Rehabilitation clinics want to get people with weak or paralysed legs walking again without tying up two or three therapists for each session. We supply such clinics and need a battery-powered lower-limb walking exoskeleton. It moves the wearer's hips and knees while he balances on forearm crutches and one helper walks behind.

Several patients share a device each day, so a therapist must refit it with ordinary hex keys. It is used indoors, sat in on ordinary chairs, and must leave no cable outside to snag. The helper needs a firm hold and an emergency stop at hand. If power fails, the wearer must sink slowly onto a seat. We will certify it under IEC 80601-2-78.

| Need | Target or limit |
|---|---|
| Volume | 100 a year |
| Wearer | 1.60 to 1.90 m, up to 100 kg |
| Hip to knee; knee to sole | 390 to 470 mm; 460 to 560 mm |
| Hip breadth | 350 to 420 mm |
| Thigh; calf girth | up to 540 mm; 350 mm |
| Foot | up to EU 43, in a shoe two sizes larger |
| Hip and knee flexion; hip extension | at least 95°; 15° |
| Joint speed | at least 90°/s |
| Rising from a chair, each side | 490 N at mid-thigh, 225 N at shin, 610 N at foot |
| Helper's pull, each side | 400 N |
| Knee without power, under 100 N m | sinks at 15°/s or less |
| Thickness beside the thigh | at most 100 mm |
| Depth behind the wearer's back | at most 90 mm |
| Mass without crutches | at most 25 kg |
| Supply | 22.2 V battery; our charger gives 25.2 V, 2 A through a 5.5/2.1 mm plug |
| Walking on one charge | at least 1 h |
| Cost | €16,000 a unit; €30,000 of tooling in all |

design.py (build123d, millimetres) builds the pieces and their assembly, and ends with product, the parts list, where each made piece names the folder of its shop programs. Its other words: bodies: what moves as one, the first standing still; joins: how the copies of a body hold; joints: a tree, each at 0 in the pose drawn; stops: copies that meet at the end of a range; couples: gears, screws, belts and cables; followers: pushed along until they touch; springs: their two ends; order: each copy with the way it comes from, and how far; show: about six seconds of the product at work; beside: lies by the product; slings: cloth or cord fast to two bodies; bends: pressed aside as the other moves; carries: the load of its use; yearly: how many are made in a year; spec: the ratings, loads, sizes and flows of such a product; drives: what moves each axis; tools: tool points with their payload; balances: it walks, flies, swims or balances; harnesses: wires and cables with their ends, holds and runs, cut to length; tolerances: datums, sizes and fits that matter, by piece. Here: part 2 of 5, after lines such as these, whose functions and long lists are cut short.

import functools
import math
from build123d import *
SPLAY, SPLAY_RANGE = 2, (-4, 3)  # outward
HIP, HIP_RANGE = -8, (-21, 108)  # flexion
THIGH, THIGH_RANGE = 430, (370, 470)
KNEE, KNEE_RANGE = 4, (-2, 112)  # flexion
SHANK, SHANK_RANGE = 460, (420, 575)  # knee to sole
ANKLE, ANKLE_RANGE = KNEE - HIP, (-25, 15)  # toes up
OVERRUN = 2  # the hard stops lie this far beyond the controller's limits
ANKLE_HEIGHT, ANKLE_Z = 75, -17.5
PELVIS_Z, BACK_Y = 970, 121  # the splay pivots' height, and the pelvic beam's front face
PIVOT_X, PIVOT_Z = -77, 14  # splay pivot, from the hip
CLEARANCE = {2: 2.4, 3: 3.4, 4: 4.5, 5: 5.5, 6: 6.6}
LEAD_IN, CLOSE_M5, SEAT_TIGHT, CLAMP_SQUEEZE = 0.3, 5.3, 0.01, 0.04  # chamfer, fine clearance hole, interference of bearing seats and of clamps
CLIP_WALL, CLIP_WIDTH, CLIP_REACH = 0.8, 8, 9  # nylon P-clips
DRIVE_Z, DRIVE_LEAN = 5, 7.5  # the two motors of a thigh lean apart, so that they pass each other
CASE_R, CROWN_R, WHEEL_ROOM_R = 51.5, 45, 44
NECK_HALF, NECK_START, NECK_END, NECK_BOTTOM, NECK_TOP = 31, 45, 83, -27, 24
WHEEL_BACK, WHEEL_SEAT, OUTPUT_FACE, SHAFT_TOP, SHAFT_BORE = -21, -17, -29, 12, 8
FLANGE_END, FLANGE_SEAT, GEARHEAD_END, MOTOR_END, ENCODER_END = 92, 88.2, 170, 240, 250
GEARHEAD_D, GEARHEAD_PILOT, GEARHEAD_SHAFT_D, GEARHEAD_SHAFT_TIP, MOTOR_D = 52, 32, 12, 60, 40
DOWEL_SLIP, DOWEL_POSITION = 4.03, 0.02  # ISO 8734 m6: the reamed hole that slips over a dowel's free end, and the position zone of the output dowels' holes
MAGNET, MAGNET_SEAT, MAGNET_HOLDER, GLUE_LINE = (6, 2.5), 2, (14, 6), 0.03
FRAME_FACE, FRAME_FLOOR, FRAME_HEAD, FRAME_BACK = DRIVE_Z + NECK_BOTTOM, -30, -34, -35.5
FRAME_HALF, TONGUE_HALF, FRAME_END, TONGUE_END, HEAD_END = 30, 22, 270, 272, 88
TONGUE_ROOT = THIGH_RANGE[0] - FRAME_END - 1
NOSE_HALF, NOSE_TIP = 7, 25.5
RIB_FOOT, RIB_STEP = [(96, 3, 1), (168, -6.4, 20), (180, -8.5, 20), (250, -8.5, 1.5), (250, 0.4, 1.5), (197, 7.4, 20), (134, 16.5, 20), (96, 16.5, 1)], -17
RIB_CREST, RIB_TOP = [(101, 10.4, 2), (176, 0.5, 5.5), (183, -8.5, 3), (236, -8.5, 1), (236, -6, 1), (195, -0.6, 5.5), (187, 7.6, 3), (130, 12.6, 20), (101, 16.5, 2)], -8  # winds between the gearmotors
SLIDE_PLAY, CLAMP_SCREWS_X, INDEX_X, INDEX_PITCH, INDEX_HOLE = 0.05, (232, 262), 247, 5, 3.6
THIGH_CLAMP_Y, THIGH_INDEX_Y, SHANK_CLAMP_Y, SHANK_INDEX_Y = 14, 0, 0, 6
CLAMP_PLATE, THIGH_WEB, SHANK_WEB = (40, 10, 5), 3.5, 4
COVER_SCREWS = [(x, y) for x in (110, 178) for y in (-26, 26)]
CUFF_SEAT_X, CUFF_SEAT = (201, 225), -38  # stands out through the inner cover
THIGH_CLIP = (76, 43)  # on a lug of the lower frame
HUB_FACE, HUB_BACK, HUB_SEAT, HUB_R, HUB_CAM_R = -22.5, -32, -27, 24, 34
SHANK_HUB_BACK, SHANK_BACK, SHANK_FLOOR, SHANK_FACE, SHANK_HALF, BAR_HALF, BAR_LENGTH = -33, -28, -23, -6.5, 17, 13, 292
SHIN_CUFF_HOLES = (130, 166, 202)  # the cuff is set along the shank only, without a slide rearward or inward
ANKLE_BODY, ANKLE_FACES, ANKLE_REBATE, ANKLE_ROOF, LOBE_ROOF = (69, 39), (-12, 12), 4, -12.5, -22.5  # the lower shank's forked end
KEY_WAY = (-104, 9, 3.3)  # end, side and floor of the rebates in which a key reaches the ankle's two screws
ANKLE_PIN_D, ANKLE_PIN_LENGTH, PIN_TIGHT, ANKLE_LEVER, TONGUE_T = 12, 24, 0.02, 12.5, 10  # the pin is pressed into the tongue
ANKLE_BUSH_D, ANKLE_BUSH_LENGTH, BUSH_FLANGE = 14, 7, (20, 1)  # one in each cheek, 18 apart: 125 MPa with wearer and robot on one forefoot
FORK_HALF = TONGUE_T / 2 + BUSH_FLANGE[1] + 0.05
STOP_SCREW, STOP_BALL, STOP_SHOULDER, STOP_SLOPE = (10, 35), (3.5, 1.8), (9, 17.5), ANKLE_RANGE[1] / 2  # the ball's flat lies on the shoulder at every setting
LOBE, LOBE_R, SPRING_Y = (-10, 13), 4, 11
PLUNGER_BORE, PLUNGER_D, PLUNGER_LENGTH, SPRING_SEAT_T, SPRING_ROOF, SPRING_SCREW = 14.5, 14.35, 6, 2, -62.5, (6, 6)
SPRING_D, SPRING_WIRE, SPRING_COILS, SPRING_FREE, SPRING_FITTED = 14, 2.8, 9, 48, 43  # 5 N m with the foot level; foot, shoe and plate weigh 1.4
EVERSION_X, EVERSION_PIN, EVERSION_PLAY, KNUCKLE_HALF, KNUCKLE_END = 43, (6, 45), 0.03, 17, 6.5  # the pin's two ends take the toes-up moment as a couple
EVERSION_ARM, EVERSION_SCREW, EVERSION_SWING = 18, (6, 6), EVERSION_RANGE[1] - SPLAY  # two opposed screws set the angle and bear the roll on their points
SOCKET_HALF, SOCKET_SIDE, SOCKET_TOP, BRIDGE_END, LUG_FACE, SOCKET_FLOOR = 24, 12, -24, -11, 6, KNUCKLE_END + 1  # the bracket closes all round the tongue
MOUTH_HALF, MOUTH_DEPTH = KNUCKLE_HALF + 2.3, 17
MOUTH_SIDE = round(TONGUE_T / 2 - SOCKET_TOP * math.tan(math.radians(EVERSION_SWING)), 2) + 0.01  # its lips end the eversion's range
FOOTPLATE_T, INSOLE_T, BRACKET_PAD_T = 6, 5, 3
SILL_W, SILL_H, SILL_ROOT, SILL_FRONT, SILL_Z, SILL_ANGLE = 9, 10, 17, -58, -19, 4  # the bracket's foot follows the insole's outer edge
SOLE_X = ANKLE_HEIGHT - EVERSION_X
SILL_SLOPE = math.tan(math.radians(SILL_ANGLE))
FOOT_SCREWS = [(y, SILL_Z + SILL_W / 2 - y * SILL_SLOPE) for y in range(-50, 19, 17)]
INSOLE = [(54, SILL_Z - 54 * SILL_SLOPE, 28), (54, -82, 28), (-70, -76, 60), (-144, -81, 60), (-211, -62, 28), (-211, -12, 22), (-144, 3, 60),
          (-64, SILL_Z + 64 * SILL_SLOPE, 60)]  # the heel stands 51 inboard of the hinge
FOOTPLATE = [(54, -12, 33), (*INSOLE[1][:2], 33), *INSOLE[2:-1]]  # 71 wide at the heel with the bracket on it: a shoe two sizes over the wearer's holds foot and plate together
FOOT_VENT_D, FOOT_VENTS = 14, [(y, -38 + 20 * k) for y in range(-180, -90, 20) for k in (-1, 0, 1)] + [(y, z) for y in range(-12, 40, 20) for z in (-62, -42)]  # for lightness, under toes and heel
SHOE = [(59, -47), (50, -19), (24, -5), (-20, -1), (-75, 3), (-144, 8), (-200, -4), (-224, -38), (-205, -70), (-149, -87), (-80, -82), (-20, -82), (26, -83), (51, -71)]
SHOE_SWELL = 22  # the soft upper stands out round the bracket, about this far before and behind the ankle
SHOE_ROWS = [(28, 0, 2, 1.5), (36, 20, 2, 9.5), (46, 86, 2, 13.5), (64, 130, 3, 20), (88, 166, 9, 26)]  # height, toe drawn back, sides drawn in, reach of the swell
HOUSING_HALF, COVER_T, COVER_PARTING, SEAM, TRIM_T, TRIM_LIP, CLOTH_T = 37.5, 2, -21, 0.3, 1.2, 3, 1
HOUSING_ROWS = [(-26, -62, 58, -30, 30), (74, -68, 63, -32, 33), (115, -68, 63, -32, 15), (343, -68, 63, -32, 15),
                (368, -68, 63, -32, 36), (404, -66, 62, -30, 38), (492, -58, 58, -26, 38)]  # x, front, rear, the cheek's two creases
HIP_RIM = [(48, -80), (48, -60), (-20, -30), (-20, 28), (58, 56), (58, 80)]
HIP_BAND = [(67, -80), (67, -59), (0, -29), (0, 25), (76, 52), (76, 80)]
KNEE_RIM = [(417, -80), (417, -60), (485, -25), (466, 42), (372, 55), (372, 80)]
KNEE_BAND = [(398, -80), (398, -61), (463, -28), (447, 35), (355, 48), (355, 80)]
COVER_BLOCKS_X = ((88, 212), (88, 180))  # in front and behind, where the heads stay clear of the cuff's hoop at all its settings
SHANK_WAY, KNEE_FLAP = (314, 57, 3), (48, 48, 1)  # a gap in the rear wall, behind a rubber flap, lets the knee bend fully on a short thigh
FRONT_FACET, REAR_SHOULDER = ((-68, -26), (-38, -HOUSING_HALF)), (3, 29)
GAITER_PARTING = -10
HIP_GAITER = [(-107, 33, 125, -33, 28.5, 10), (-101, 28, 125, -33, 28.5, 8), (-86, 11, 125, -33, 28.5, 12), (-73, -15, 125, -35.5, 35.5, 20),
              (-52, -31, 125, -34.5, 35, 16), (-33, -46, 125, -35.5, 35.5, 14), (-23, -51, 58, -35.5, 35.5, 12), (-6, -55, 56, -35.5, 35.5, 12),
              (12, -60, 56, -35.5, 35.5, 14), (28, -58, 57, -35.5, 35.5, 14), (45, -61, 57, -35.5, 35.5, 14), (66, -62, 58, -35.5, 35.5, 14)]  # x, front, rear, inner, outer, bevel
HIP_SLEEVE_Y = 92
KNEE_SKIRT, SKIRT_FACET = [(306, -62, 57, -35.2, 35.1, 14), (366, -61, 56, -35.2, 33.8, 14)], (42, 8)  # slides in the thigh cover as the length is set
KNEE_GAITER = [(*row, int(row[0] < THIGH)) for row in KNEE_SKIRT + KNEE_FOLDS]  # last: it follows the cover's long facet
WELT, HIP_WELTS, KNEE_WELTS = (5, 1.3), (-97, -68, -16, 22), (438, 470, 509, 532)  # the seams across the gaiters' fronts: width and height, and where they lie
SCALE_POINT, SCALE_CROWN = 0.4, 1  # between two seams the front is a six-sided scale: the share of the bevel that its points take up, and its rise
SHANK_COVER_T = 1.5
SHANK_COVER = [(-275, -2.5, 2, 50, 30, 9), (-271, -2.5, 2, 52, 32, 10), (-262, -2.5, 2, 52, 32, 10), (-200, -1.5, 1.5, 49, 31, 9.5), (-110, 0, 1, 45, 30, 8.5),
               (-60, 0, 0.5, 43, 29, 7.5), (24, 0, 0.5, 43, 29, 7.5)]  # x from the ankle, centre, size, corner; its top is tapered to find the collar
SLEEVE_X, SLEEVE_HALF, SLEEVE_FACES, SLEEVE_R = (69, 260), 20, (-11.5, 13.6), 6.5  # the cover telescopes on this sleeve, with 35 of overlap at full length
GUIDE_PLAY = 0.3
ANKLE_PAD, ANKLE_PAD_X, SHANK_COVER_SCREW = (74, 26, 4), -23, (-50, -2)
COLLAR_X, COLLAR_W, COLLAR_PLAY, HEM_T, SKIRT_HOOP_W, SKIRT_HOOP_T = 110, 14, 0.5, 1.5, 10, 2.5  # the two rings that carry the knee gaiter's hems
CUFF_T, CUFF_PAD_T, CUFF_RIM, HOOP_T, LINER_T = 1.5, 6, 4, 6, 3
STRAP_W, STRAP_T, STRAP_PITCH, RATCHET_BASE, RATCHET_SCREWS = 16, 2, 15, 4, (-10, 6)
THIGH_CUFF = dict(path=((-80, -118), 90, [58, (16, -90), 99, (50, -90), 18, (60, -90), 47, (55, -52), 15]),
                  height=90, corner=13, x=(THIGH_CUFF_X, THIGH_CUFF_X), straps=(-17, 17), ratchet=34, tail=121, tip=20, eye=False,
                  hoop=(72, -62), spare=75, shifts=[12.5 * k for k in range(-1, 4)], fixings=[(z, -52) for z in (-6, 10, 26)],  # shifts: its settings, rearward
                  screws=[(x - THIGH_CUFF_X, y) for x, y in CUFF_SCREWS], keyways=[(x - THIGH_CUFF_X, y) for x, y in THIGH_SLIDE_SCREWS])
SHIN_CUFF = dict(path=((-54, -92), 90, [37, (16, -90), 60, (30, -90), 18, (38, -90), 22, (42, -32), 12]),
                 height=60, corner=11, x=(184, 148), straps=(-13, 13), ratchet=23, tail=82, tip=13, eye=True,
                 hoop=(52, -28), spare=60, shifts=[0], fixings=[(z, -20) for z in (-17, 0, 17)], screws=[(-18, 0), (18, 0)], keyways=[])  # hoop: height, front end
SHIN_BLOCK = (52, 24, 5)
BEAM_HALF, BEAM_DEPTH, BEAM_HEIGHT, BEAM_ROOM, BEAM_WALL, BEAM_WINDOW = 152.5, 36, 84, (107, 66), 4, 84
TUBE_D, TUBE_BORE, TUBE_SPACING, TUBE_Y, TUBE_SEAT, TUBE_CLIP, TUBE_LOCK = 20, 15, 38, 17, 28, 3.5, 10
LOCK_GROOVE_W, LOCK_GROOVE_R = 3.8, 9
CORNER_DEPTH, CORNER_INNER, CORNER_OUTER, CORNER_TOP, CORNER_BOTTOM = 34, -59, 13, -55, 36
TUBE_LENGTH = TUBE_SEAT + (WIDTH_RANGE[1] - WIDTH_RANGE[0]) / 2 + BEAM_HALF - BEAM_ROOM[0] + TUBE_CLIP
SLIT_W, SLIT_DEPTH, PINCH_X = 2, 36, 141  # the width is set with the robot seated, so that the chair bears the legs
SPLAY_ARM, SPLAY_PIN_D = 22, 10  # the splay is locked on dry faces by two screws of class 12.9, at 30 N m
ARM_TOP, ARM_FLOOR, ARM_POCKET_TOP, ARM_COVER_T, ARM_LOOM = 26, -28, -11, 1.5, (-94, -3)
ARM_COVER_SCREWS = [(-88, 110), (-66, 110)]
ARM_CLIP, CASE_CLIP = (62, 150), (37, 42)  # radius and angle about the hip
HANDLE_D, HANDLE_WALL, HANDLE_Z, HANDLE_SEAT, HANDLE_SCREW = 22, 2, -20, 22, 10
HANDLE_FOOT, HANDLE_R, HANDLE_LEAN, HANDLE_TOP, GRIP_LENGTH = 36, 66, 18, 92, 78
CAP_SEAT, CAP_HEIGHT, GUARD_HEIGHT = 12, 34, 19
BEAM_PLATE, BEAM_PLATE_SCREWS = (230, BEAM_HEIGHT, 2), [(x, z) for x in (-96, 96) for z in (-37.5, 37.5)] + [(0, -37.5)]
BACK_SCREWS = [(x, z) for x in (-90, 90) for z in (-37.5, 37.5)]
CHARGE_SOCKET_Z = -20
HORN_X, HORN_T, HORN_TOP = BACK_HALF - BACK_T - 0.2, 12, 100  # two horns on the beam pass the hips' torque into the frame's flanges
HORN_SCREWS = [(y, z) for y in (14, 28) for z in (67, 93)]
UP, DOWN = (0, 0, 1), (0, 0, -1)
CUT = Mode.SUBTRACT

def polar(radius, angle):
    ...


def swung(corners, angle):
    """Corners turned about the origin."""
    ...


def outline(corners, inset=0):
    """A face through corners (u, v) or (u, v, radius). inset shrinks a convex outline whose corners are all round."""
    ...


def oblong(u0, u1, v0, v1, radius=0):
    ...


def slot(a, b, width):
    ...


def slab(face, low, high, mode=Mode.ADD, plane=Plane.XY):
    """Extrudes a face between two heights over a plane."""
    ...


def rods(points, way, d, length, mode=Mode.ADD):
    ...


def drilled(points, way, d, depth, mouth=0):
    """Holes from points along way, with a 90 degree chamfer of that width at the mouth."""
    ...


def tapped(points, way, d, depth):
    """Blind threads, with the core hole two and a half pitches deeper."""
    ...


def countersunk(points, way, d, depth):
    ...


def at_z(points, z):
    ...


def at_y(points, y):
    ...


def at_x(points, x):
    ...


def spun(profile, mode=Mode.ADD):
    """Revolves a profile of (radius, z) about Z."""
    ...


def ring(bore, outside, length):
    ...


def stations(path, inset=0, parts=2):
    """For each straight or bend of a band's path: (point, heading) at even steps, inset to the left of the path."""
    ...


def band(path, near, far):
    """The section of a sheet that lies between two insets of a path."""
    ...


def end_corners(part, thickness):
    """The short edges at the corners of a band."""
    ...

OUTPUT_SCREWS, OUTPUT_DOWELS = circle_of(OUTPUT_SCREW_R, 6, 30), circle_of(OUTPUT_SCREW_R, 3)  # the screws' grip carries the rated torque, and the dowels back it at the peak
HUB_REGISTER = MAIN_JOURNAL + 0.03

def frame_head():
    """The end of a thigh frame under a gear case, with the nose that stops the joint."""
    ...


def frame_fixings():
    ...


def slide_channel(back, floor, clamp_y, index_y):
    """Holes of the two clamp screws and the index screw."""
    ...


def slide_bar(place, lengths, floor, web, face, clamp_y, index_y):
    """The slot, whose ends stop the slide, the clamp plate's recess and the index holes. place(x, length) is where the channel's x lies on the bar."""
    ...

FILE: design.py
def make_lower_thigh_frame_left():
    """Drawn from the knee upward."""
    half, (x, y) = TONGUE_HALF - SLIDE_PLAY, THIGH_CLIP
    with BuildPart() as frame:
        lug = [(x + 6, half, 7), (x + 6, y + 4, 3), (x - 6, y + 4, 3), (x - 6, half + 2, 7)]
        slab(outline([*lug, *frame_head(), *swung([(NECK_END + 1, -26, 5)], -DRIVE_LEAN), (TONGUE_ROOT - 3, -half, 6), (TONGUE_END, -half, 5), (TONGUE_END, half, 5)]), FRAME_HEAD, FRAME_FACE)
        for step in (oblong(TONGUE_ROOT, TONGUE_END, -50, 50), oblong(0, HEAD_END, 28, 50)):
            slab(step, FRAME_HEAD, FRAME_FLOOR, CUT)
        slab(outline(RIB_FOOT), FRAME_FACE, RIB_STEP)
        slab(outline(RIB_CREST), FRAME_FACE, RIB_TOP)
        drilled([(x, y, FRAME_FACE)], DOWN, 3, FRAME_FACE - FRAME_FLOOR)
        frame_fixings()
        slide_bar(lambda x, length: length - x, THIGH_RANGE, FRAME_FLOOR, THIGH_WEB, FRAME_FACE, -THIGH_CLAMP_Y, -THIGH_INDEX_Y)
    return frame.part


def make_clamp_plate():
    with BuildPart() as plate:
        with BuildSketch():
            SlotOverall(*CLAMP_PLATE[:2])
        extrude(amount=CLAMP_PLATE[2])
        drilled([(x - INDEX_X, 0, 0) for x in CLAMP_SCREWS_X], UP, 5, CLAMP_PLATE[2])
    return plate.part


# ================================================================ pelvic arm and shank
def output_hub(web, first, last, back=HUB_BACK):
    """The hub on an output shaft, with its web. The frame's nose swings from the first angle to the last between the hub's two shoulders."""
    with BuildSketch(mode=Mode.PRIVATE) as sweep_room:
        add(outline([(0, 0), *swung([(10, -NOSE_HALF), (45, -NOSE_HALF)], first), *[polar(50, first + (last - first) * k / 4) for k in range(5)],
                     *swung([(45, NOSE_HALF), (10, NOSE_HALF)], last)]))
        Circle(HUB_R, mode=CUT)
        roots = swung([(HUB_R, -NOSE_HALF)], first) + swung([(HUB_R, NOSE_HALF)], last)
        fillet([sweep_room.vertices().sort_by_distance((*p, 0))[0] for p in roots], 3.2)
    with BuildSketch(mode=Mode.PRIVATE) as hub:
        Circle(HUB_CAM_R)
        add(web)
        add(sweep_room.sketch, mode=CUT)
    slab(hub.sketch, back, HUB_FACE)
    drilled([(0, 0, HUB_FACE)], DOWN, HUB_REGISTER, HUB_FACE - DRIVE_Z - OUTPUT_FACE, LEAD_IN)
    drilled(at_z(OUTPUT_SCREWS, back), UP, CLEARANCE[5], HUB_FACE - back)
    drilled(at_z(OUTPUT_SCREWS, back), UP, 9, HUB_SEAT - back)
    drilled(at_z(OUTPUT_DOWELS, DRIVE_Z + OUTPUT_FACE), DOWN, DOWEL_SLIP, 5.5, LEAD_IN)


def make_pelvic_arm_left():
    top, bottom = PIVOT_X - 32, PIVOT_X + 32
    shape = outline([(bottom, BACK_Y), (top, BACK_Y), (top, 54, 20), polar(HUB_CAM_R, 200), (0, 0), polar(HUB_CAM_R, 75), (bottom, 46, 12)])
    with BuildPart() as arm:
        slab(shape, HUB_FACE, ARM_TOP)
        drilled([(0, 0, HUB_FACE)], UP, 2 * CASE_R + 4, 60)
        output_hub(shape, -DRIVE_LEAN - HIP_RANGE[1] - OVERRUN, -DRIVE_LEAN - HIP_RANGE[0] + OVERRUN)
        slab(outline([(bottom - 4, 99, 7), (top + 4, 99, 7), (top + 4, 56, 16), (-76, 31, 7), (bottom - 4, 60, 7)]), ARM_FLOOR, ARM_TOP, CUT)
        slab(oblong(top + 4, bottom - 4, 103, BACK_Y - 4, 5.5), HUB_BACK, ARM_POCKET_TOP, CUT)  # for lightness
        drilled([(PIVOT_X, BACK_Y, PIVOT_Z)], (0, -1, 0), SPLAY_PIN_D, 14, 0.5)
        tapped([(PIVOT_X + s * SPLAY_ARM, BACK_Y, PIVOT_Z) for s in (-1, 1)], (0, -1, 0), 8, 16.3)
        drilled(at_y([ARM_LOOM], BACK_Y), (0, -1, 0), 12, 26, 1)
        tapped(at_z([*ARM_COVER_SCREWS, *swung([(ARM_CLIP[0], -CLIP_REACH)], ARM_CLIP[1])], ARM_TOP), DOWN, 3, 6)
    return arm.part


def make_arm_cover():
    with BuildPart() as cover:
        slab(oblong(-31, 31, 63, BACK_Y - 1, 3), -ARM_COVER_T / 2, ARM_COVER_T / 2)
        drilled([(x - PIVOT_X, y, -1) for x, y in ARM_COVER_SCREWS], UP, CLEARANCE[3], 2)
    return cover.part


def make_upper_shank_left():
    start = CASE_R + 1.5
    web = outline([(0, 0), polar(HUB_CAM_R, -80), (start, -27, 10), (68, -SHANK_HALF), (68, SHANK_HALF), (start, 22, 10), polar(HUB_CAM_R, 48)])
    with BuildPart() as shank:
        output_hub(web, 180 - DRIVE_LEAN - KNEE_RANGE[1] - OVERRUN, 180 - DRIVE_LEAN - KNEE_RANGE[0] + OVERRUN, SHANK_HUB_BACK)
        slab(oblong(start, FRAME_END, -SHANK_HALF, SHANK_HALF), SHANK_BACK, SHANK_FACE)
        slab(oblong(start - 7, FRAME_END + 7, -BAR_HALF, BAR_HALF, 7), SHANK_FLOOR, SHANK_FACE, CUT)
        slab(outline([(FRAME_END - 3, -BAR_HALF), (FRAME_END, -BAR_HALF - 2), (FRAME_END, BAR_HALF + 2), (FRAME_END - 3, BAR_HALF)]), SHANK_FLOOR, SHANK_FACE, CUT)  # lead-in
        slide_channel(SHANK_BACK, SHANK_FLOOR, SHANK_CLAMP_Y, SHANK_INDEX_Y)
        drilled([(x, 0, SHANK_BACK) for x in (COLLAR_X, *SHIN_CUFF_HOLES)], UP, 5, SHANK_FLOOR - SHANK_BACK)
    return shank.part


def lobe_at(angle):
    """The centre of the tongue's lobe in the lower shank, with the toes that far up."""
    return Vector(*swung([LOBE], -angle)[0])


def make_lower_shank_left():
    """Drawn about the ankle: the slide's bar and the hinge's fork, in one piece."""
    half, top, wide, (inner, outer), floor = BAR_HALF - SLIDE_PLAY, -ANKLE_BODY[0], ANKLE_BODY[1] / 2, ANKLE_FACES, SHANK_FLOOR - ANKLE_Z
    side, gap = [(-BAR_LENGTH, half, 4), (top, half, 4.2), (top, wide, 1), (-4, wide, 6), (15, 10, 11)], FORK_HALF
    with BuildPart() as bar:
        slab(outline([*side, *[(x, -y, r) for x, y, r in side[::-1]]]), inner, outer)
        slab(oblong(-BAR_LENGTH, top, -wide, wide), inner, floor, CUT)
        for s in (1, -1):
            slab(oblong(KEY_WAY[0], top, s * KEY_WAY[1], s * 2 * wide, 3.2), inner, KEY_WAY[2], CUT)
            for low in (inner, outer - ANKLE_REBATE):  # clear of the cover's round corners
                slab(oblong(top - 5, 20, s * (wide - ANKLE_REBATE), s * wide), low, low + ANKLE_REBATE, CUT)
        slide_bar(lambda x, length: x - length + ANKLE_HEIGHT, SHANK_RANGE, floor, SHANK_WEB, outer, SHANK_CLAMP_Y, SHANK_INDEX_Y)
        slab(slot((-BAR_LENGTH - 5, 0), (30 - BAR_LENGTH, 0), CLEARANCE[5]), floor, floor + 1.5, CUT)  # passes the tips of the cuff's screws
        slab(oblong(ANKLE_ROOF, 20, -wide, wide), -gap, gap, CUT)
        slab(oblong(LOBE_ROOF, 0, -gap, gap, 3.2), -wide, LOBE_R - lobe_at(ANKLE_RANGE[0]).Y, CUT, Plane.XZ)  # its floor stops the lobe with the toes down
        drilled([(0, 0, outer)], DOWN, ANKLE_BUSH_D, outer - inner)
        tapped([(*SHANK_COVER_SCREW, inner)], UP, 4, 9)
        drilled([(SPRING_ROOF, SPRING_Y, 0)], (1, 0, 0), PLUNGER_BORE, 80)
        drilled([(SPRING_ROOF, ANKLE_LEVER, 0)], (-1, 0, 0), SPRING_SCREW[0], 12)
        tapped([(ANKLE_ROOF, -ANKLE_LEVER, 0)], (-1, 0, 0), STOP_SCREW[0], STOP_SCREW[1])
        drilled([(ANKLE_ROOF, -ANKLE_LEVER, 0)], (-1, 0, 0), 6.5, ANKLE_ROOF - top + 5)  # the key's way to the stop screw
    return bar.part


# ================================================================ ankle and foot
def make_ankle_tongue():
    """The stop screw meets its shoulder in front, and the spring's plunger its lobe behind."""
    thick, (x, y), end, (high, reach) = TONGUE_T / 2, LOBE, EVERSION_X + KNUCKLE_END, STOP_SHOULDER
    with BuildPart() as tongue:
        slab(outline([*swung([(-high, -reach, 0.5), (-high, -7, 3)], STOP_SLOPE), (-10.5, -3, 5), (-10.5, 1.5, 4), (-5.8, y - LOBE_R, 2.3), (x, y - LOBE_R), (x, KNUCKLE_HALF),
                      (end, KNUCKLE_HALF, 3), (end, -KNUCKLE_HALF, 3), (0, -KNUCKLE_HALF, 10)]), -thick, thick)
        rods([(x, y, -thick)], UP, 2 * LOBE_R, TONGUE_T)
        drilled([(0, 0, thick)], DOWN, ANKLE_PIN_D - PIN_TIGHT, TONGUE_T, LEAD_IN)
        drilled([(EVERSION_X, KNUCKLE_HALF, 0)], (0, -1, 0), EVERSION_PIN[0] + EVERSION_PLAY, 2 * KNUCKLE_HALF)
    return tongue.part


def make_ankle_bush():
    """Its flange lies on z = 0, and is the tongue's thrust washer."""
    bore, outside, (flange, t) = ANKLE_PIN_D / 2 + 0.02, ANKLE_BUSH_D / 2, BUSH_FLANGE
    with BuildPart() as bush:
        spun([(bore, t), (flange / 2, t), (flange / 2, 0), (outside, 0), (outside, t - ANKLE_BUSH_LENGTH + 0.6), (outside - 0.2, t - ANKLE_BUSH_LENGTH), (bore, t - ANKLE_BUSH_LENGTH)])
    return bush.part


def make_stop_screw():
    """A thrust screw about the centre of its flatted ball, which is drawn as it seats on the tongue."""
    (d, length), (ball, flat) = STOP_SCREW, STOP_BALL
    with BuildPart() as screw:
        Sphere(ball)
        split(bisect_by=Plane.XY.rotated((0, STOP_SLOPE, 0)).offset(-flat), keep=Keep.TOP)
        spun([(0, -0.5), (ball + 0.3, -0.5), (d / 2, 0.7), (d / 2, length - flat), (0, length - flat)])
        with BuildSketch(Plane.XY.offset(length - flat)):
            RegularPolygon(d / 4, 6, major_radius=False)
        extrude(amount=-0.4 * d, mode=CUT)
    return screw.part


PLUNGER_PROFILE = [(PLUNGER_D / 2 - LEAD_IN, 0), (PLUNGER_D / 2, LEAD_IN), (PLUNGER_D / 2, PLUNGER_LENGTH - LEAD_IN), (PLUNGER_D / 2 - LEAD_IN, PLUNGER_LENGTH)]


def make_ankle_plunger():
    with BuildPart() as plunger:
        spun([(0, 0), *PLUNGER_PROFILE, (0, PLUNGER_LENGTH)])
    return plunger.part


def make_ankle_spring():
    return ring(SPRING_D - 2 * SPRING_WIRE, SPRING_D, SPRING_FITTED)


def make_spring_seat():
    return ring(0, SPRING_D, SPRING_SEAT_T)


def sill_edge(y, out=0):
    """(y, z) on the sill's inner face, or that far outboard of it."""
    return y, SILL_Z + out - y * SILL_SLOPE


SILL_BASE = SOLE_X - FOOTPLATE_T
SILL_TOP, SILL_HEEL = SILL_BASE - SILL_H, sill_edge(SOCKET_HALF)[1]
CRANK = math.atan((-SOCKET_SIDE - SILL_HEEL) / SILL_TOP)  # the bracket leans in under the hinge, round the heel
PAD_BEND = 8 * math.tan(CRANK / 2)
BRACKET_PAD_PATH = ((BRIDGE_END - 2, -SOCKET_SIDE), 0, [2 - BRIDGE_END - PAD_BEND, (8, -math.degrees(CRANK)), SILL_TOP / math.cos(CRANK) - PAD_BEND])


def make_foot_bracket_left():
    side, root, sill_out = SOCKET_SIDE, SILL_BASE - SILL_ROOT, sill_edge(SILL_FRONT, SILL_W)[1]
    with BuildPart() as bracket:
        slab(outline([(SOCKET_TOP, -SOCKET_HALF, 2), (root, -SOCKET_HALF, 6.5), (SILL_TOP, SILL_FRONT, 4), (SILL_BASE, SILL_FRONT), (SILL_BASE, SOCKET_HALF), (SOCKET_TOP, SOCKET_HALF, 2)]), SILL_HEEL, side)
        slab(outline([(SOCKET_TOP, -side), (0, -side, 8), (SILL_TOP, SILL_HEEL), (SILL_BASE, SILL_HEEL), (SILL_BASE, sill_out), (SILL_TOP + 4, sill_out), (SOCKET_FLOOR + 1, LUG_FACE, 8),
                      (BRIDGE_END + 6, LUG_FACE, 6.5), (BRIDGE_END, side), (SOCKET_TOP, side)]), -SOCKET_HALF, -SILL_FRONT, Mode.INTERSECT, Plane.XZ)
        slab(outline([sill_edge(y, out) for y, out in ((-70, 0), (40, 0), (40, -20), (-70, -20))]), SOCKET_TOP, SILL_BASE, CUT, Plane.YZ)
        slab(outline([sill_edge(y, out) for y, out in ((-70, SILL_W), (40, SILL_W), (40, 40), (-70, 40))]), SILL_TOP + 2, SILL_BASE, CUT, Plane.YZ)
        slab(outline([sill_edge(-70, SILL_W), (*sill_edge(-SOCKET_HALF, SILL_W), 8), (-SOCKET_HALF, 20), (-70, 20)]), SOCKET_TOP, SILL_BASE, CUT, Plane.YZ)
        slab(oblong(-MOUTH_HALF, MOUTH_HALF, -MOUTH_SIDE, MOUTH_SIDE, 2.3), SOCKET_TOP, SOCKET_TOP + MOUTH_DEPTH, CUT, Plane.YZ)
        slab(oblong(BRIDGE_END, SOCKET_FLOOR, -KNUCKLE_HALF - 0.1, KNUCKLE_HALF + 0.1, 3.3), -MOUTH_SIDE, side, CUT)
        drilled([(0, SOCKET_HALF, 0)], (0, -1, 0), EVERSION_PIN[0] - SEAT_TIGHT, 2 * SOCKET_HALF, LEAD_IN)
        drilled([(-EVERSION_ARM, 0, side)], DOWN, EVERSION_SCREW[0], 2 * side)
        tapped(at_x(FOOT_SCREWS, SILL_BASE), (-1, 0, 0), 5, 7)
    return bracket.part


def make_bracket_pad():
    with BuildPart() as pad:
        slab(band(BRACKET_PAD_PATH, 0, -BRACKET_PAD_T), -SOCKET_HALF, SOCKET_HALF)
    return pad.part


def make_sill_pad():
    """Stands on the insole, along the sill."""
    half = (SOCKET_HALF - SILL_FRONT) / 2
    with BuildPart() as pad:
        slab(outline([(0, -half), (0, half), (SILL_H - INSOLE_T - 0.5, half), (SILL_H - INSOLE_T - 0.5, half - 2 * SOCKET_HALF - 1), (SILL_ROOT - INSOLE_T + 2, half - 2 * SOCKET_HALF - 1),
                      (SILL_H - INSOLE_T + 2, -half, 3)]), -BRACKET_PAD_T / 2, BRACKET_PAD_T / 2)
    return pad.part


def footplate(sole):
    """One blank serves both feet; it is countersunk on the side of the sole."""
    with BuildPart() as plate:
        slab(outline(FOOTPLATE), -FOOTPLATE_T / 2, FOOTPLATE_T / 2)
        countersunk(at_z(FOOT_SCREWS, sole * FOOTPLATE_T / 2), (0, 0, -sole), 5, FOOTPLATE_T)
        drilled(at_z(FOOT_VENTS, -FOOTPLATE_T / 2), UP, FOOT_VENT_D, FOOTPLATE_T)
    return plate.part


def make_footplate_left():
    return footplate(1)


def make_footplate_right():
    return footplate(-1)


def make_insole():
    with BuildPart() as insole:
        slab(outline(INSOLE), -INSOLE_T / 2, INSOLE_T / 2)
    return insole.part


def shoe_section(height, back, inset, reach=-math.inf):
    heel, toe, middle = SHOE[0][0], SHOE[7][0], SHOE[0][1]
    shrink = (heel - toe - back - 2 * inset) / (heel - toe)
    points = [Vector(middle + (z - middle) * (1 - inset / 45), heel - inset + (y - heel) * shrink, height) for y, z in SHOE]
    points[2:7] = [Vector(max(p.X, reach - inset - (p.Y / SHOE_SWELL) ** 4), p.Y, height) for p in points[2:7]]
    return Face(Wire([Edge.make_spline(points, periodic=True, parameters=list(range(len(points) + 1)))]))

def make_shoe_left():
    """The wearer's shoe, drawn on the floor under the ankle."""
    floor = (FOOT * Pos(SOLE_X, 0, 0)).position.Z
    with BuildPart() as shoe:
        extrude(shoe_section(0, 0, -3.5), amount=SHOE_ROWS[0][0], dir=UP)
        upper = loft([shoe_section(floor, 0, -2), *[shoe_section(h, back, inset - 4, reach) for h, back, inset, reach in SHOE_ROWS]], ruled=True)
        for k in range(5):  # laces and eyelets
            y = -128 + 14 * k
            rods([(SHOE[0][1] - 10, y, 49 + 6.5 * k)], (1, 0, 0), 5, 36)
            for across in (-15, 31):
                at, normal = upper.find_intersection_points(Axis((SHOE[0][1] + across, y, 110), DOWN))[0]
                rods([at - normal], normal, 8, 2.2)
                drilled([at + normal * 2], -normal, 4, 3.5)
        loft([shoe_section(floor, 0, 1), *[shoe_section(h - 2, back + 2 * bool(back), inset - 1, reach) for h, back, inset, reach in SHOE_ROWS]], ruled=True, mode=CUT)
        slab(outline([(-76, 110), (-58, 82, 10), (-10, 72, 50), (35, 73, 40), (80, 86), (80, 110)]), -100, 40, CUT, Plane.YZ)
    return shoe.part


# ================================================================ leg covers
@functools.cache
def housing(inset):
    """The thigh housing's faceted body, that far inside its skin."""
    wires = []
    for x, front, rear, fore, aft in HOUSING_ROWS:
        corners = [(front, FRONT_FACET[0][1], 8), (front + 2.7, 25, 9), (fore, HOUSING_HALF, 30), (aft, HOUSING_HALF, 8), (rear - REAR_SHOULDER[0], REAR_SHOULDER[1], 7),
                   (rear, COVER_PARTING, 60), (rear - 1, -HOUSING_HALF, 5), (*FRONT_FACET[1], 20)]
        wires.append(outline(corners, inset).moved(Plane.YZ.offset(x).location).outer_wire())
    return Solid.make_loft(wires, ruled=True)


def zone(upper, lower, corner=4):
    """The side view between two zigzag lines across the housing."""
    return outline([(x, y, corner * (abs(y) < 80)) for x, y in upper + lower[::-1]])


def cover_zone(lip=TRIM_LIP):
    return zone([(x + lip, y * 0.98 if abs(y) < 80 else y) for x, y in HIP_RIM], [(x - lip, y * 0.98 if abs(y) < 80 else y) for x, y in KNEE_RIM], 8.5)


OUTER, INNER = (COVER_PARTING + SEAM / 2, 50), (-50, COVER_PARTING - SEAM / 2)
REAR_WALL = Plane((0, HOUSING_ROWS[3][2], COVER_PARTING), x_dir=(1, 0, 0), z_dir=(0, COVER_PARTING - REAR_SHOULDER[1], -REAR_SHOULDER[0]))  # z inward
FACET_WAY = Vector(0, *FRONT_FACET[1]) - Vector(0, *FRONT_FACET[0])
BLOCK_SEATS = [Plane(Vector(0, *FRONT_FACET[0]) + FACET_WAY * 0.32, x_dir=(1, 0, 0), z_dir=FACET_WAY.cross(Vector(1, 0, 0))),
               Plane((0, 53.5, -HOUSING_HALF), x_dir=(1, 0, 0), z_dir=DOWN)]  # the screws on the wearer's side, in front and behind


def shank_way():
    x, y, top = SHANK_WAY
    slab(oblong(x, THIGH, y, 90, 4.5), -50, top, CUT)


def cover_shell(side):
    with BuildPart() as shell:
        add(housing(0))
        add(housing(COVER_T), mode=CUT)
        slab(cover_zone(), *side, Mode.INTERSECT)
        shank_way()
    return shell.part


def make_outer_thigh_cover_left():
    return cover_shell(OUTER)


def make_inner_thigh_cover_left():
    with BuildPart() as cover:
        add(cover_shell(INNER))
        slab(oblong(CUFF_SEAT_X[0] - 2, CUFF_SEAT_X[1] + 2, -FRAME_HALF - 2, FRAME_HALF + 2, 4.5), -40, -30, CUT)
        slab(oblong(CUFF_SEAT_X[0], CLAMP_SCREWS_X[1] + 7, THIGH_INDEX_Y - 5, THIGH_CLAMP_Y + 7, 4.5), -40, -30, CUT)
        drilled(at_z(COVER_SCREWS, -HOUSING_HALF), UP, CLEARANCE[4], COVER_T)
        for seat, spots in zip(BLOCK_SEATS, COVER_BLOCKS_X):
            drilled([seat.origin + seat.z_dir + Vector(x, 0, 0) for x in spots], -seat.z_dir, CLEARANCE[3], COVER_T + 2)
    return cover.part


def cover_block(seat, y0, y1):
    """Bonded inside the outer cover; a screw through the inner cover goes into it."""
    with BuildPart() as block:
        add(housing(COVER_T + 0.03).moved(Pos(-200, 0, 0)))
        slab(oblong(-8, 8, y0, y1), -40, -8, Mode.INTERSECT)
        drilled([seat.origin], -seat.z_dir, 2.3, 13)
    return block.part


def make_front_cover_block():
    return cover_block(BLOCK_SEATS[0], -70, -50)


def make_rear_cover_block():
    return cover_block(BLOCK_SEATS[1], 49.5, 70)


def trim(rim, edge, side):
    """Laps over the cover's end and wraps its cut edge."""
    with BuildPart() as rebate:
        add(housing(-0.08))
        slab(cover_zone(TRIM_LIP - 2 * SEAM), -50, 50, Mode.INTERSECT)
    with BuildPart() as part:
        add(housing(-TRIM_T))
        slab(zone(rim, edge), *side, Mode.INTERSECT)
        add(rebate.part, mode=CUT)
        add(housing(COVER_T - 0.05), mode=CUT)
        shank_way()
    return part.part


def make_pad(length, width, thickness, heads=()):
    """heads: where screw heads lie sunk in it."""
    with BuildPart() as pad:
        with BuildSketch():
            RectangleRounded(length, width, 3)
        extrude(amount=thickness)
        if heads:
            drilled(at_z(heads, 0), UP, 11, thickness)
    return pad.part


def make_knee_flap():
    return make_pad(*KNEE_FLAP)


def make_outer_hip_trim_left():
    return trim(HIP_RIM, HIP_BAND, OUTER)


def make_inner_hip_trim_left():
    return trim(HIP_RIM, HIP_BAND, INNER)


def make_outer_knee_trim_left():
    return trim(KNEE_RIM, KNEE_BAND, OUTER)


def make_inner_knee_trim_left():
    return trim(KNEE_RIM, KNEE_BAND, INNER)


def welted(rows, seams):
    """A gaiter's rows, with three more for the ridge of each seam and one for the points of each scale."""
    def between(x, rise=0):
        a, b = next((a, b) for a, b in zip(rows, rows[1:]) if a[0] < x < b[0])
        _, front, *rest = (u + (v - u) * (x - a[0]) / (b[0] - a[0]) for u, v in zip(a, b))
        return x, front - rise, *rest

    def scaled(x, front, rear, inner, outer, bevel, facet=0):
        swell = max(0, *(1 - abs(2 * x - a - b) / (b - a - WELT[0]) for a, b in scales))
        return x, front - SCALE_CROWN * swell, rear, inner, outer, bevel, facet, SCALE_POINT * swell

    scales = list(zip(seams, seams[1:]))
    ridges = [between(x + k * WELT[0] / 2, WELT[1] * (k == 0)) for x in seams for k in (-1, 0, 1)]
    return sorted(scaled(*row) for row in [*rows, *ridges, *(between((a + b) / 2) for a, b in scales)])


def gaiter_sections(rows, inset, closed):
    """(x, corners) of a gaiter's folded form, that far inside its outer face. An inset form runs on past the open ends."""
    if inset:
        rows = [*[(rows[0][0] - 8, *rows[0][1:])] * (not closed), *rows, (rows[-1][0] + 8, *rows[-1][1:])]
    sections = []
    for k, row in enumerate(rows):
        x, front, rear, inner, outer, bevel, facet, point = (*row, 0)[:8]
        before, after = rows[max(k - 1, 0)], rows[min(k + 1, len(rows) - 1)]
        slope = (after[1] - before[1]) / (after[0] - before[0])
        shift = inset * ((closed and k == 0) - (before[2] - after[2] > 50))  # the hip gaiter's roof, and the underside of its sleeve
        x, front = x + shift, front + inset * (math.hypot(1, slope) - 1) + shift * slope
        run = min(2.3 * bevel, 0.36 * (rear - front))
        aft, drop = (plain + (long - plain) * facet for plain, long in zip((min(run, 0.22 * (rear - front)), bevel), SKIRT_FACET))
        corners = [(front, inner + 0.8 * bevel * (1 - point / 3), 4), (front, outer - bevel * (1 - point), 4), (front + run, outer, 8), (rear - aft, outer, 8),
                   (rear, outer - drop, 4), (rear, inner + 0.3 * bevel, 4), (rear - aft / 2, inner, 4), (front + 0.7 * run, inner, 8)]
        sections.append((x, corners))
    return sections


def gaiter_body(rows, inset=0, closed=False):
    return Solid.make_loft([outline(corners, inset).moved(Plane.YZ.offset(x).location).outer_wire() for x, corners in gaiter_sections(rows, inset, closed)], ruled=True)


def gaiter_panel(rows, side, closed=False):
    with BuildPart() as panel:
        add(gaiter_body(rows))
        add(gaiter_body(rows, CLOTH_T, closed), mode=CUT)
        slab(oblong(rows[0][0] - 5, rows[-1][0] + 5, -80, HIP_SLEEVE_Y), *sorted((GAITER_PARTING, 50 * side)), Mode.INTERSECT)
    return panel.part


def make_outer_hip_gaiter_left():
    return gaiter_panel(welted(HIP_GAITER, HIP_WELTS), 1, True)


def make_inner_hip_gaiter_left():
    return gaiter_panel(welted(HIP_GAITER, HIP_WELTS), -1, True)


def make_outer_knee_gaiter_left():
    return gaiter_panel(welted(KNEE_GAITER, KNEE_WELTS), 1)


def make_inner_knee_gaiter_left():
    with BuildPart() as panel:
        add(gaiter_panel(welted(KNEE_GAITER, KNEE_WELTS), -1))
        split(bisect_by=Plane.YZ.offset(FRAME_END + THIGH - THIGH_RANGE[0] + 1), keep=Keep.TOP)  # stays clear of the upper frame on a short thigh
    return panel.part


def make_skirt_hoop_left():
    """Rides on the knee's gearhead and holds the gaiter's upper hem open inside the thigh cover."""
    start, radius = KNEE_SKIRT[0][0], GEARHEAD_D / 2 + 0.1
    knee, along = [(THIGH, 0, DRIVE_Z)], (*polar(1, 180 - DRIVE_LEAN), 0)
    with BuildPart() as saddle:
        rods(knee, along, 2 * (radius + 2), GEARHEAD_END)
        slab(oblong(0, THIGH, -80, 80), -50, DRIVE_Z, CUT)
    with BuildPart() as hoop:
        add(gaiter_body(KNEE_GAITER[:2], CLOTH_T))
        add(gaiter_body(KNEE_GAITER[:2], CLOTH_T + SKIRT_HOOP_T), mode=CUT)
        add(saddle.part)
        add(gaiter_body(KNEE_GAITER[:2], CLOTH_T), mode=Mode.INTERSECT)
        drilled(knee, along, 2 * radius, GEARHEAD_END)
        slab(oblong(start, start + SKIRT_HOOP_W, -80, 80), GAITER_PARTING, 50, Mode.INTERSECT)
    return hoop.part


COLLAR_BACK = ANKLE_Z + SHANK_COVER[1][2] - SHANK_COVER[1][4] / 2 - COLLAR_PLAY - HEM_T
SHANK_COVER_BACK = SHANK_COVER[-1][2] - SHANK_COVER[-1][4] / 2


def make_gaiter_collar():
    """Screwed to the upper shank through the slot of the shank cover, which slides in it; it takes the gaiter's lower hem."""
    _, y, z, width, depth, corner = SHANK_COVER[1]
    section = lambda grow: oblong(y - width / 2 - grow, y + width / 2 + grow, ANKLE_Z + z - depth / 2 - grow, ANKLE_Z + z + depth / 2 + grow, corner + grow)
    with BuildPart() as collar:
        slab(section(COLLAR_PLAY + HEM_T), -COLLAR_W / 2, COLLAR_W / 2)
        slab(section(COLLAR_PLAY), -COLLAR_W / 2, COLLAR_W / 2, CUT)
        slab(oblong(-SHIN_BLOCK[1] / 2, SHIN_BLOCK[1] / 2, COLLAR_BACK, SHANK_BACK), -COLLAR_W / 2, COLLAR_W / 2)
        countersunk([(0, COLLAR_BACK, 0)], (0, 1, 0), 5, SHANK_BACK - COLLAR_BACK)
    return collar.part


def sleeve_section(grow=0):
    return oblong(-SLEEVE_HALF - grow, SLEEVE_HALF + grow, SLEEVE_FACES[0] - grow, SLEEVE_FACES[1] + grow, SLEEVE_R + grow)


def make_shank_sleeve():
    """Bonded over the upper shank's channel, which it closes at every length; its tapered end enters the cover's guide."""
    (start, end), flank = SLEEVE_X, SHANK_HALF + GLUE_LINE
    with BuildPart() as sleeve:
        loft([sleeve_section(grow).moved(Pos(0, 0, z)) for z, grow in ((start, 0), (end - 3, 0), (end, -0.4))], ruled=True)
        slab(oblong(-flank, flank, -30, SHANK_FACE - ANKLE_Z), start, end, CUT)
        slab(oblong(-BAR_HALF - GUIDE_PLAY, BAR_HALF + GUIDE_PLAY, -30, ANKLE_FACES[1] + GUIDE_PLAY), start, end, CUT)
    return sleeve.part


def make_shank_cover_left():
    def sections(inset):
        return [oblong(y - w / 2 + inset, y + w / 2 - inset, z - t / 2 + inset, z + t / 2 - inset, r - inset).moved(Plane.YZ.offset(x).location) for x, y, z, w, t, r in SHANK_COVER]

    half = SHANK_COVER[-1][3] / 2
    with BuildPart() as cover:
        loft(sections(0), ruled=True)
        loft(sections(SHANK_COVER_T)[2:], ruled=True, mode=CUT)
        slab(sleeve_section(GUIDE_PLAY), SHANK_COVER[0][0], SHANK_COVER[2][0], CUT, Plane.YZ)  # the guide, which rides on the sleeve
        slab(outline([(-300, -40), (-20, -40), (7, -half - 1), (16.5, -8, 12), (16.5, 6, 12), (0, half + 1), (-20, 40), (-300, 40)]), -30, 30, Mode.INTERSECT)
        slab(oblong(-300, KEY_WAY[0], -SHIN_BLOCK[1] / 2 - 1, SHIN_BLOCK[1] / 2 + 1), -30, -6, CUT)  # passes the cuff's block and opens the length screws
        slab(oblong(KEY_WAY[0], 2 - ANKLE_BODY[0], -30, -6, 4), -40, 40, CUT, Plane.XZ)  # window for the keys of the ankle's stop and spring
        rods([(*SHANK_COVER_SCREW, SHANK_COVER_BACK)], UP, 10, ANKLE_FACES[0] - SHANK_COVER_BACK)
        drilled([(*SHANK_COVER_SCREW, SHANK_COVER_BACK)], UP, CLEARANCE[4], 5)
    return cover.part


def make_ankle_pad():
    return make_pad(*ANKLE_PAD, [(SHANK_COVER_SCREW[0] - ANKLE_PAD_X, 0)])


# ================================================================ cuffs
def cuff_seats(cuff):
    """Planes on the shell's outer face, looking out: the hoop's screws, the shell's, the straps' roots, the liner and the ratchets."""
    rows = stations(cuff["path"])
    (front, end), side, (rear, middle, _) = cuff["path"][0], rows[2][0][0].Y, rows[4][1][0]
    flat = lambda spots: [Plane((y, side, z), x_dir=(1, 0, 0), z_dir=(0, 1, 0)) for z, y in spots]
    behind = lambda heights: [Plane((rear, middle, z), x_dir=(0, -1, 0), z_dir=(1, 0, 0)) for z in heights]
    return dict(screws=flat(cuff["screws"]), row=flat(sorted({(z, y - shift) for z, y in cuff["screws"] for shift in cuff["shifts"]})),
                fixings=flat(cuff["fixings"]) + behind([0]), roots=behind(cuff["straps"]),
                liner=[Plane((front, end + cuff["ratchet"], 0), x_dir=(0, 1, 0), z_dir=(-1, 0, 0))],
                ratchets=[Plane((front, end + cuff["ratchet"], z), x_dir=(0, 1, 0), z_dir=(-1, 0, 0)) for z in cuff["straps"]])


def cuff_slots(cuff, kind, width):
    """Openings in the outer side that lie over the frame's screws at every setting of the cuff."""
    side, shifts = stations(cuff["path"])[2][0][0].Y, cuff["shifts"]
    for z, y in cuff[kind]:
        if len(shifts) > 1:
            slab(slot((y - shifts[0], z), (y - shifts[-1], z), width), -side - 10, -side + 10, CUT, Plane.XZ)
        else:
            drilled([(y, side - 10, z)], (0, 1, 0), width, 20)


def shell_path(cuff):
    """The shell stops short of the pad's ends, which stand out as a soft rim."""
    (front, end), heading, (first, *moves, last) = cuff["path"]
    return (front, end + CUFF_RIM), heading, [first - CUFF_RIM, *moves, last - CUFF_RIM]


def pad_path(cuff):
    """The pad keeps its whole thickness over the front wing's liner."""
    (front, end), heading, (first, bend, side, *moves) = cuff["path"]
    return (front + LINER_T, end), heading, [first, bend, side - LINER_T, *moves]


def hoop_path(cuff):
    bend, front = stations(cuff["path"])[3][0][0], cuff["hoop"][1]
    return (front, bend.Y), 0, [bend.X - front, *cuff["path"][2][3:5]]


def cuff_shell(cuff):
    seats = cuff_seats(cuff)
    with BuildPart() as shell:
        slab(band(shell_path(cuff), 0, -CUFF_T), CUFF_RIM - cuff["height"] / 2, cuff["height"] / 2 - CUFF_RIM)
        fillet(end_corners(shell, CUFF_T), cuff["corner"] - CUFF_RIM)
        cuff_slots(cuff, "screws", 11)
        cuff_slots(cuff, "keyways", 7)
        for seat in seats["fixings"]:
            drilled([seat.origin], -seat.z_dir, CLEARANCE[4], CUFF_T)
        for seat in seats["ratchets"]:
            drilled([seat.origin + seat.x_dir * x for x in RATCHET_SCREWS], -seat.z_dir, CLEARANCE[4], CUFF_T)
    return shell.part


def cuff_pad(cuff):
    with BuildPart() as pad:
        slab(band(pad_path(cuff), -CUFF_T, -CUFF_T - CUFF_PAD_T), -cuff["height"] / 2, cuff["height"] / 2)
        fillet(end_corners(pad, CUFF_PAD_T), cuff["corner"])
        cuff_slots(cuff, "screws", 11)
        cuff_slots(cuff, "keyways", 7)
    return pad.part


def cuff_liner(cuff):
    """Backs the front wing and takes the ratchets' screws flush, so that the leg bears on one even face. Drawn from between the ratchets."""
    half, start, end = cuff["height"] / 2 - CUFF_RIM, CUFF_RIM - cuff["ratchet"], cuff["path"][2][0] - cuff["ratchet"]
    with BuildPart() as liner:
        slab(outline([(start, -half, cuff["corner"] - CUFF_RIM), (end, -half, 2), (end, half, 2), (start, half, cuff["corner"] - CUFF_RIM)]), 0, LINER_T)
        countersunk([(x, y, LINER_T) for x in RATCHET_SCREWS for y in cuff["straps"]], DOWN, 4, LINER_T)
    return liner.part


def cuff_hoop(cuff):
    seats, half = cuff_seats(cuff), cuff["hoop"][0] / 2
    with BuildPart() as hoop:
        slab(band(hoop_path(cuff), 0, HOOP_T), -half, half)
        fillet(end_corners(hoop, HOOP_T), 5)
        cuff_slots(cuff, "keyways", 7)
        for kind, d in (("row", CLEARANCE[5]), ("fixings", 4), ("roots", 4)):
            for seat in seats[kind]:
                drilled([seat.origin], seat.z_dir, d, HOOP_T)
    return hoop.part


def turned_over(cuff):
    """The right leg's cuff comes off the same form, upside down."""
    return dict(cuff, **{kind: [(-z, y) for z, y in cuff[kind]] for kind in ("screws", "keyways", "fixings")})


def make_thigh_cuff_left():
    return cuff_shell(THIGH_CUFF)


def make_thigh_cuff_right():
    return cuff_shell(turned_over(THIGH_CUFF))


def make_thigh_cuff_pad_left():
    return cuff_pad(THIGH_CUFF)


def make_thigh_cuff_pad_right():
    return cuff_pad(turned_over(THIGH_CUFF))


def make_thigh_liner():
    return cuff_liner(THIGH_CUFF)


def make_thigh_hoop_left():
    return cuff_hoop(THIGH_CUFF)


def make_thigh_hoop_right():
    return cuff_hoop(turned_over(THIGH_CUFF))


def make_shin_cuff():
    return cuff_shell(SHIN_CUFF)


def make_shin_cuff_pad():
    return cuff_pad(SHIN_CUFF)


def make_shin_liner():
    return cuff_liner(SHIN_CUFF)


def make_shin_hoop():
    return cuff_hoop(SHIN_CUFF)


def make_shin_cuff_block():
    with BuildPart() as block:
        with BuildSketch():
            RectangleRounded(*SHIN_BLOCK[:2], 4)
        extrude(amount=SHIN_BLOCK[2])
        drilled(at_z(SHIN_CUFF["screws"], 0), UP, CLEARANCE[5], SHIN_BLOCK[2])
    return block.part


def make_toothed_strap(cuff):
    """From the back of the hoop, where a row of holes sets its length, round the inner wing, over the gap and through the ratchet."""
    (front, end), _, moves = cuff["path"]
    rows, (radius, angle), bend, kink = stations(cuff["path"]), moves[7], 20, 8
    hoop_r, seat, inner_r = moves[3][0] + HOOP_T, moves[4], moves[5][0]
    centre = rows[3][0][0] - Vector(0, moves[3][0])
    round_hoop = lambda length: math.degrees((length - seat / 2) / hoop_r)
    wrap, reach = round_hoop(cuff["spare"] + 5.5), inner_r + HOOP_T - kink
    fall = math.degrees(math.acos((inner_r - kink) / reach))  # off the hoop's end onto the shell
    leaves, rest = rows[7][-1][0], math.radians(90 + angle)
    span = (leaves.X - front + RATCHET_BASE - bend * (1 - math.cos(rest))) / math.sin(rest)
    straight, tip = leaves.Y + span * math.cos(rest) + bend * math.sin(rest), end + cuff["tail"]
    path = (tuple(centre + Vector(*polar(hoop_r, wrap)))[:2], wrap - 90,
            [(hoop_r, -wrap), seat, (kink, -fall), polar(reach, fall)[1], (inner_r, fall - 90), moves[6], (radius, angle), span, (bend, -90 - angle), tip - straight])
    crest = front - RATCHET_BASE - STRAP_T
    with BuildPart() as strap:
        slab(band(path, 0, STRAP_T), -STRAP_W / 2, STRAP_W / 2)
        fillet(ShapeList(end_corners(strap, STRAP_T)).sort_by(Axis.X)[:2], 7)
        drilled([rows[4][1][0]], (1, 0, 0), 4.2, HOOP_T + STRAP_T)
        for length in range(STRAP_PITCH, cuff["spare"] + 1, STRAP_PITCH):
            drilled([centre], (*polar(1, round_hoop(length)), 0), 4.2, hoop_r + 2 * STRAP_T)
        if cuff["eye"]:
            drilled([(crest, tip - 7, 0)], (1, 0, 0), 4.2, STRAP_T)
        for y in range(math.ceil(straight), tip - cuff["tip"], 4):
            slab(outline([(crest, y), (crest + 0.8, y + 2.5), (crest, y + 2.5)]), 2 - STRAP_W / 2, STRAP_W / 2 - 2, CUT)
    return strap.part


def make_ratchet():
    half, roof = STRAP_W / 2 + 0.4, RATCHET_BASE + STRAP_T + 0.1
    with BuildPart() as ratchet:
        slab(oblong(-19, 19, -half - 2, half + 2, 3), 0, RATCHET_BASE)
        for low in (half, -half - 2):
            slab(outline([(-16, 1), (16, 1), (14, 11, 3), (-12, 13, 3)]), low, low + 2, plane=Plane.XZ)
        slab(outline([(-2, roof), (-2, 14, 2), (-21, 16, 1), (-21, 13, 1), (-9, roof)]), -half, half, plane=Plane.XZ)  # lever
        rods([(x, -half + 1, 15.4) for x in (-18.5, -15, -11.5)], (0, 1, 0), 2, 2 * half - 2)
        slab(outline([(2, roof), (14, roof), (19, 12, 1), (2, 12, 1)]), -half, half, plane=Plane.XZ)  # pawl
        rods([(9, 0, 11)], UP, 11, 3)
        drilled([(x, 0, 0) for x in RATCHET_SCREWS], UP, 4, RATCHET_BASE)
    return ratchet.part


# ================================================================ pelvis
TUBES = (-TUBE_SPACING / 2, TUBE_SPACING / 2)
TUBE_LOCKS = [(x, CORNER_INNER + TUBE_SEAT - TUBE_LOCK) for x in TUBES]


def make_pelvic_beam():
    """Drawn upright, about the middle of its front face."""
    (room, height), top = BEAM_ROOM, BEAM_HEIGHT / 2
    half = [(BEAM_HALF, -top, 8), (BEAM_HALF, top, 8), (HORN_X, top, 5.5), (HORN_X, HORN_TOP, 2), (HORN_X - HORN_T, HORN_TOP, 2), (HORN_X - HORN_T, top, 5.5)]
    with BuildPart() as beam:
        slab(outline([*half, *[(-x, z, r) for x, z, r in half[::-1]]]), -BEAM_DEPTH, 0, plane=Plane.XZ)
        slab(oblong(-BEAM_HALF, BEAM_HALF, top + 6, HORN_TOP), -4.5, 0, CUT, Plane.XZ)  # clears the back frame's bends
        slab(oblong(-room, room, -height / 2, height / 2, 5.5), -BEAM_DEPTH, -BEAM_WALL, CUT, Plane.XZ)
        slab(oblong(-BEAM_WINDOW, BEAM_WINDOW, 0, HORN_TOP), -BEAM_DEPTH, -BEAM_WALL - 3, CUT, Plane.XZ)  # the looms come down here
        for side in (1, -1):
            drilled([(side * BEAM_HALF, TUBE_Y, z) for z in TUBES], (-side, 0, 0), TUBE_D, BEAM_HALF - room + 3, 0.5)
            slab(oblong(side * (BEAM_HALF - SLIT_DEPTH), side * BEAM_HALF, TUBE_Y - SLIT_W / 2, TUBE_Y + SLIT_W / 2), -BEAM_HEIGHT, BEAM_HEIGHT, CUT)
            drilled([(side * PINCH_X, BEAM_DEPTH, 0)], (0, -1, 0), CLEARANCE[6], BEAM_DEPTH - TUBE_Y)
            drilled([(side * PINCH_X, 0, 0)], (0, 1, 0), 6, TUBE_Y)
            drilled(at_x(HORN_SCREWS, side * HORN_X), (-side, 0, 0), 4, HORN_T)
        tapped(at_y(BACK_SCREWS, 0), (0, 1, 0), 5, 11)
        tapped(at_y(BEAM_PLATE_SCREWS, BEAM_DEPTH), (0, -1, 0), 4, 9)
    return beam.part


def make_beam_plate():
    with BuildPart() as plate:
        with BuildSketch():
            RectangleRounded(BEAM_PLATE[0], BEAM_PLATE[1] + 2, 5)
        extrude(amount=BEAM_PLATE[2])
        drilled(at_z(BEAM_PLATE_SCREWS, 0), UP, CLEARANCE[4], BEAM_PLATE[2])
        drilled([(0, CHARGE_SOCKET_Z, 0)], UP, 8, BEAM_PLATE[2])  # M8 x 0.75
    return plate.part


def make_charge_socket():
    with BuildPart() as socket:
        spun([(0, -13), (3, -13), (3, -9), (4, -9), (4, 0), (5.5, 0), (5.5, 2), (2.85, 2), (2.85, -7), (1, -7), (1, 0), (0, 0)])
    return socket.part


TUBE_PROFILE = [(TUBE_D / 2 - 0.5, 0), (TUBE_D / 2 - 0.02, 0.5), (TUBE_D / 2 - 0.02, TUBE_LENGTH - TUBE_SEAT), (TUBE_D / 2 + 0.02, TUBE_LENGTH - TUBE_SEAT + 0.5),
                (TUBE_D / 2 + 0.02, TUBE_LENGTH - 1), (TUBE_D / 2 - 0.4, TUBE_LENGTH)]  # slides in the beam, pressed into the corner block
LOCK_GROOVE = [TUBE_LENGTH - TUBE_LOCK + s * LOCK_GROOVE_W / 2 for s in (-1, 1)]  # a dog point locks the press fit, whichever way round the tube went in


def make_slide_tube():
    with BuildPart() as tube:
        spun([(TUBE_BORE / 2, 0), *TUBE_PROFILE, (TUBE_BORE / 2, TUBE_LENGTH)])
        spun([(9.5, TUBE_CLIP - 1.3), (11, TUBE_CLIP - 1.3), (11, TUBE_CLIP), (9.5, TUBE_CLIP)], CUT)  # DIN 471 groove
        spun([(LOCK_GROOVE_R, LOCK_GROOVE[0]), (11, LOCK_GROOVE[0]), (11, LOCK_GROOVE[1]), (LOCK_GROOVE_R, LOCK_GROOVE[1])], CUT)
    return tube.part


def make_grommet(bore):
    with BuildPart() as grommet:
        spun([(bore / 2, 0), (bore / 2 + 1, -1.5), (9, -1.5), (9, 0), (TUBE_BORE / 2 + 0.1, 0), (TUBE_BORE / 2 + 0.1, 7), (7, 8), (bore / 2, 8)])
    return grommet.part


def make_corner_block_left():
    """Drawn in link directions, about the splay pivot on its front face."""
    middle, swing = sum(SPLAY_RANGE) / 2, (SPLAY_RANGE[1] - SPLAY_RANGE[0]) / 2
    with BuildPart() as block:
        slab(outline([(CORNER_BOTTOM, CORNER_INNER, 2), (CORNER_BOTTOM, CORNER_OUTER, 10), (-34, CORNER_OUTER, 10), (CORNER_TOP, HANDLE_Z + 17, 6),
                      (CORNER_TOP, HANDLE_Z - 17, 6), (-CORNER_BOTTOM, CORNER_INNER, 6)]), -CORNER_DEPTH, 0, plane=Plane.XZ)
        slab(oblong(-28, 28, -28, -9, 5.5), -25, 0, CUT, Plane.XZ)  # cable way
        drilled([(x, TUBE_Y, CORNER_INNER) for x in TUBES], UP, TUBE_D, TUBE_SEAT, 0.5)
        drilled([(x, TUBE_Y, CORNER_INNER) for x in TUBES], UP, TUBE_BORE, TUBE_SEAT + 8)
        drilled(at_y(TUBE_LOCKS, CORNER_DEPTH), (0, -1, 0), 5, TUBE_Y)
        drilled([(CORNER_TOP, TUBE_Y, HANDLE_Z)], (1, 0, 0), HANDLE_D + 0.2, HANDLE_SEAT, 0.5)
        drilled([(CORNER_TOP, TUBE_Y, HANDLE_Z)], (1, 0, 0), 14, HANDLE_SEAT + 10)
        drilled([(0, 0, 0)], (0, 1, 0), SPLAY_PIN_D + 0.05, 14, 0.5)
        drilled(at_y([polar(s * SPLAY_ARM, middle) for s in (1, -1)], 0), (0, 1, 0), round(8 + 2 * polar(SPLAY_ARM, swing)[1], 1), CORNER_DEPTH)  # their play is the splay's range
        screw = CORNER_TOP + HANDLE_SEAT - HANDLE_SCREW
        drilled([(screw, CORNER_DEPTH, HANDLE_Z)], (0, -1, 0), CLEARANCE[5], TUBE_Y)
        drilled([(screw, 0, HANDLE_Z)], (0, 1, 0), 5, TUBE_Y)
    return block.part


HANDLE_PATH = ((0, 0), 90, [HANDLE_FOOT, (HANDLE_R, -HANDLE_LEAN), HANDLE_TOP])


def make_handle():
    foot, bend, top = ([(p.X, p.Y) for p, _ in row] for row in stations(HANDLE_PATH))
    with BuildPart() as handle:
        with BuildLine(Plane.XZ):
            Line(foot[0], foot[-1])
            ThreePointArc(*bend)
            Line(top[0], top[-1])
        with BuildSketch():
            Circle(HANDLE_D / 2)
            Circle(HANDLE_D / 2 - HANDLE_WALL, mode=CUT)
        sweep()
        drilled([(0, -HANDLE_D, HANDLE_SCREW)], (0, 1, 0), CLOSE_M5, 2 * HANDLE_D)
    return handle.part


def make_handle_grip():
    with BuildPart() as grip:
        spun([(HANDLE_D / 2, 0), (15, 0, 2), (15, GRIP_LENGTH, 2), (HANDLE_D / 2, GRIP_LENGTH)])
    return grip.part


def handle_cap(hole):
    bore = HANDLE_D / 2 + 0.1
    with BuildPart() as cap:
        spun([(bore, -CAP_SEAT), (15, -CAP_SEAT), (15, CAP_HEIGHT, 2), (hole / 2, CAP_HEIGHT), (hole / 2, CAP_HEIGHT - 2.5), (10.3, CAP_HEIGHT - 2.5), (10.3, 0), (bore, 0)])
    return cap.part


def make_stop_button_cap():
    return handle_cap(16.2)
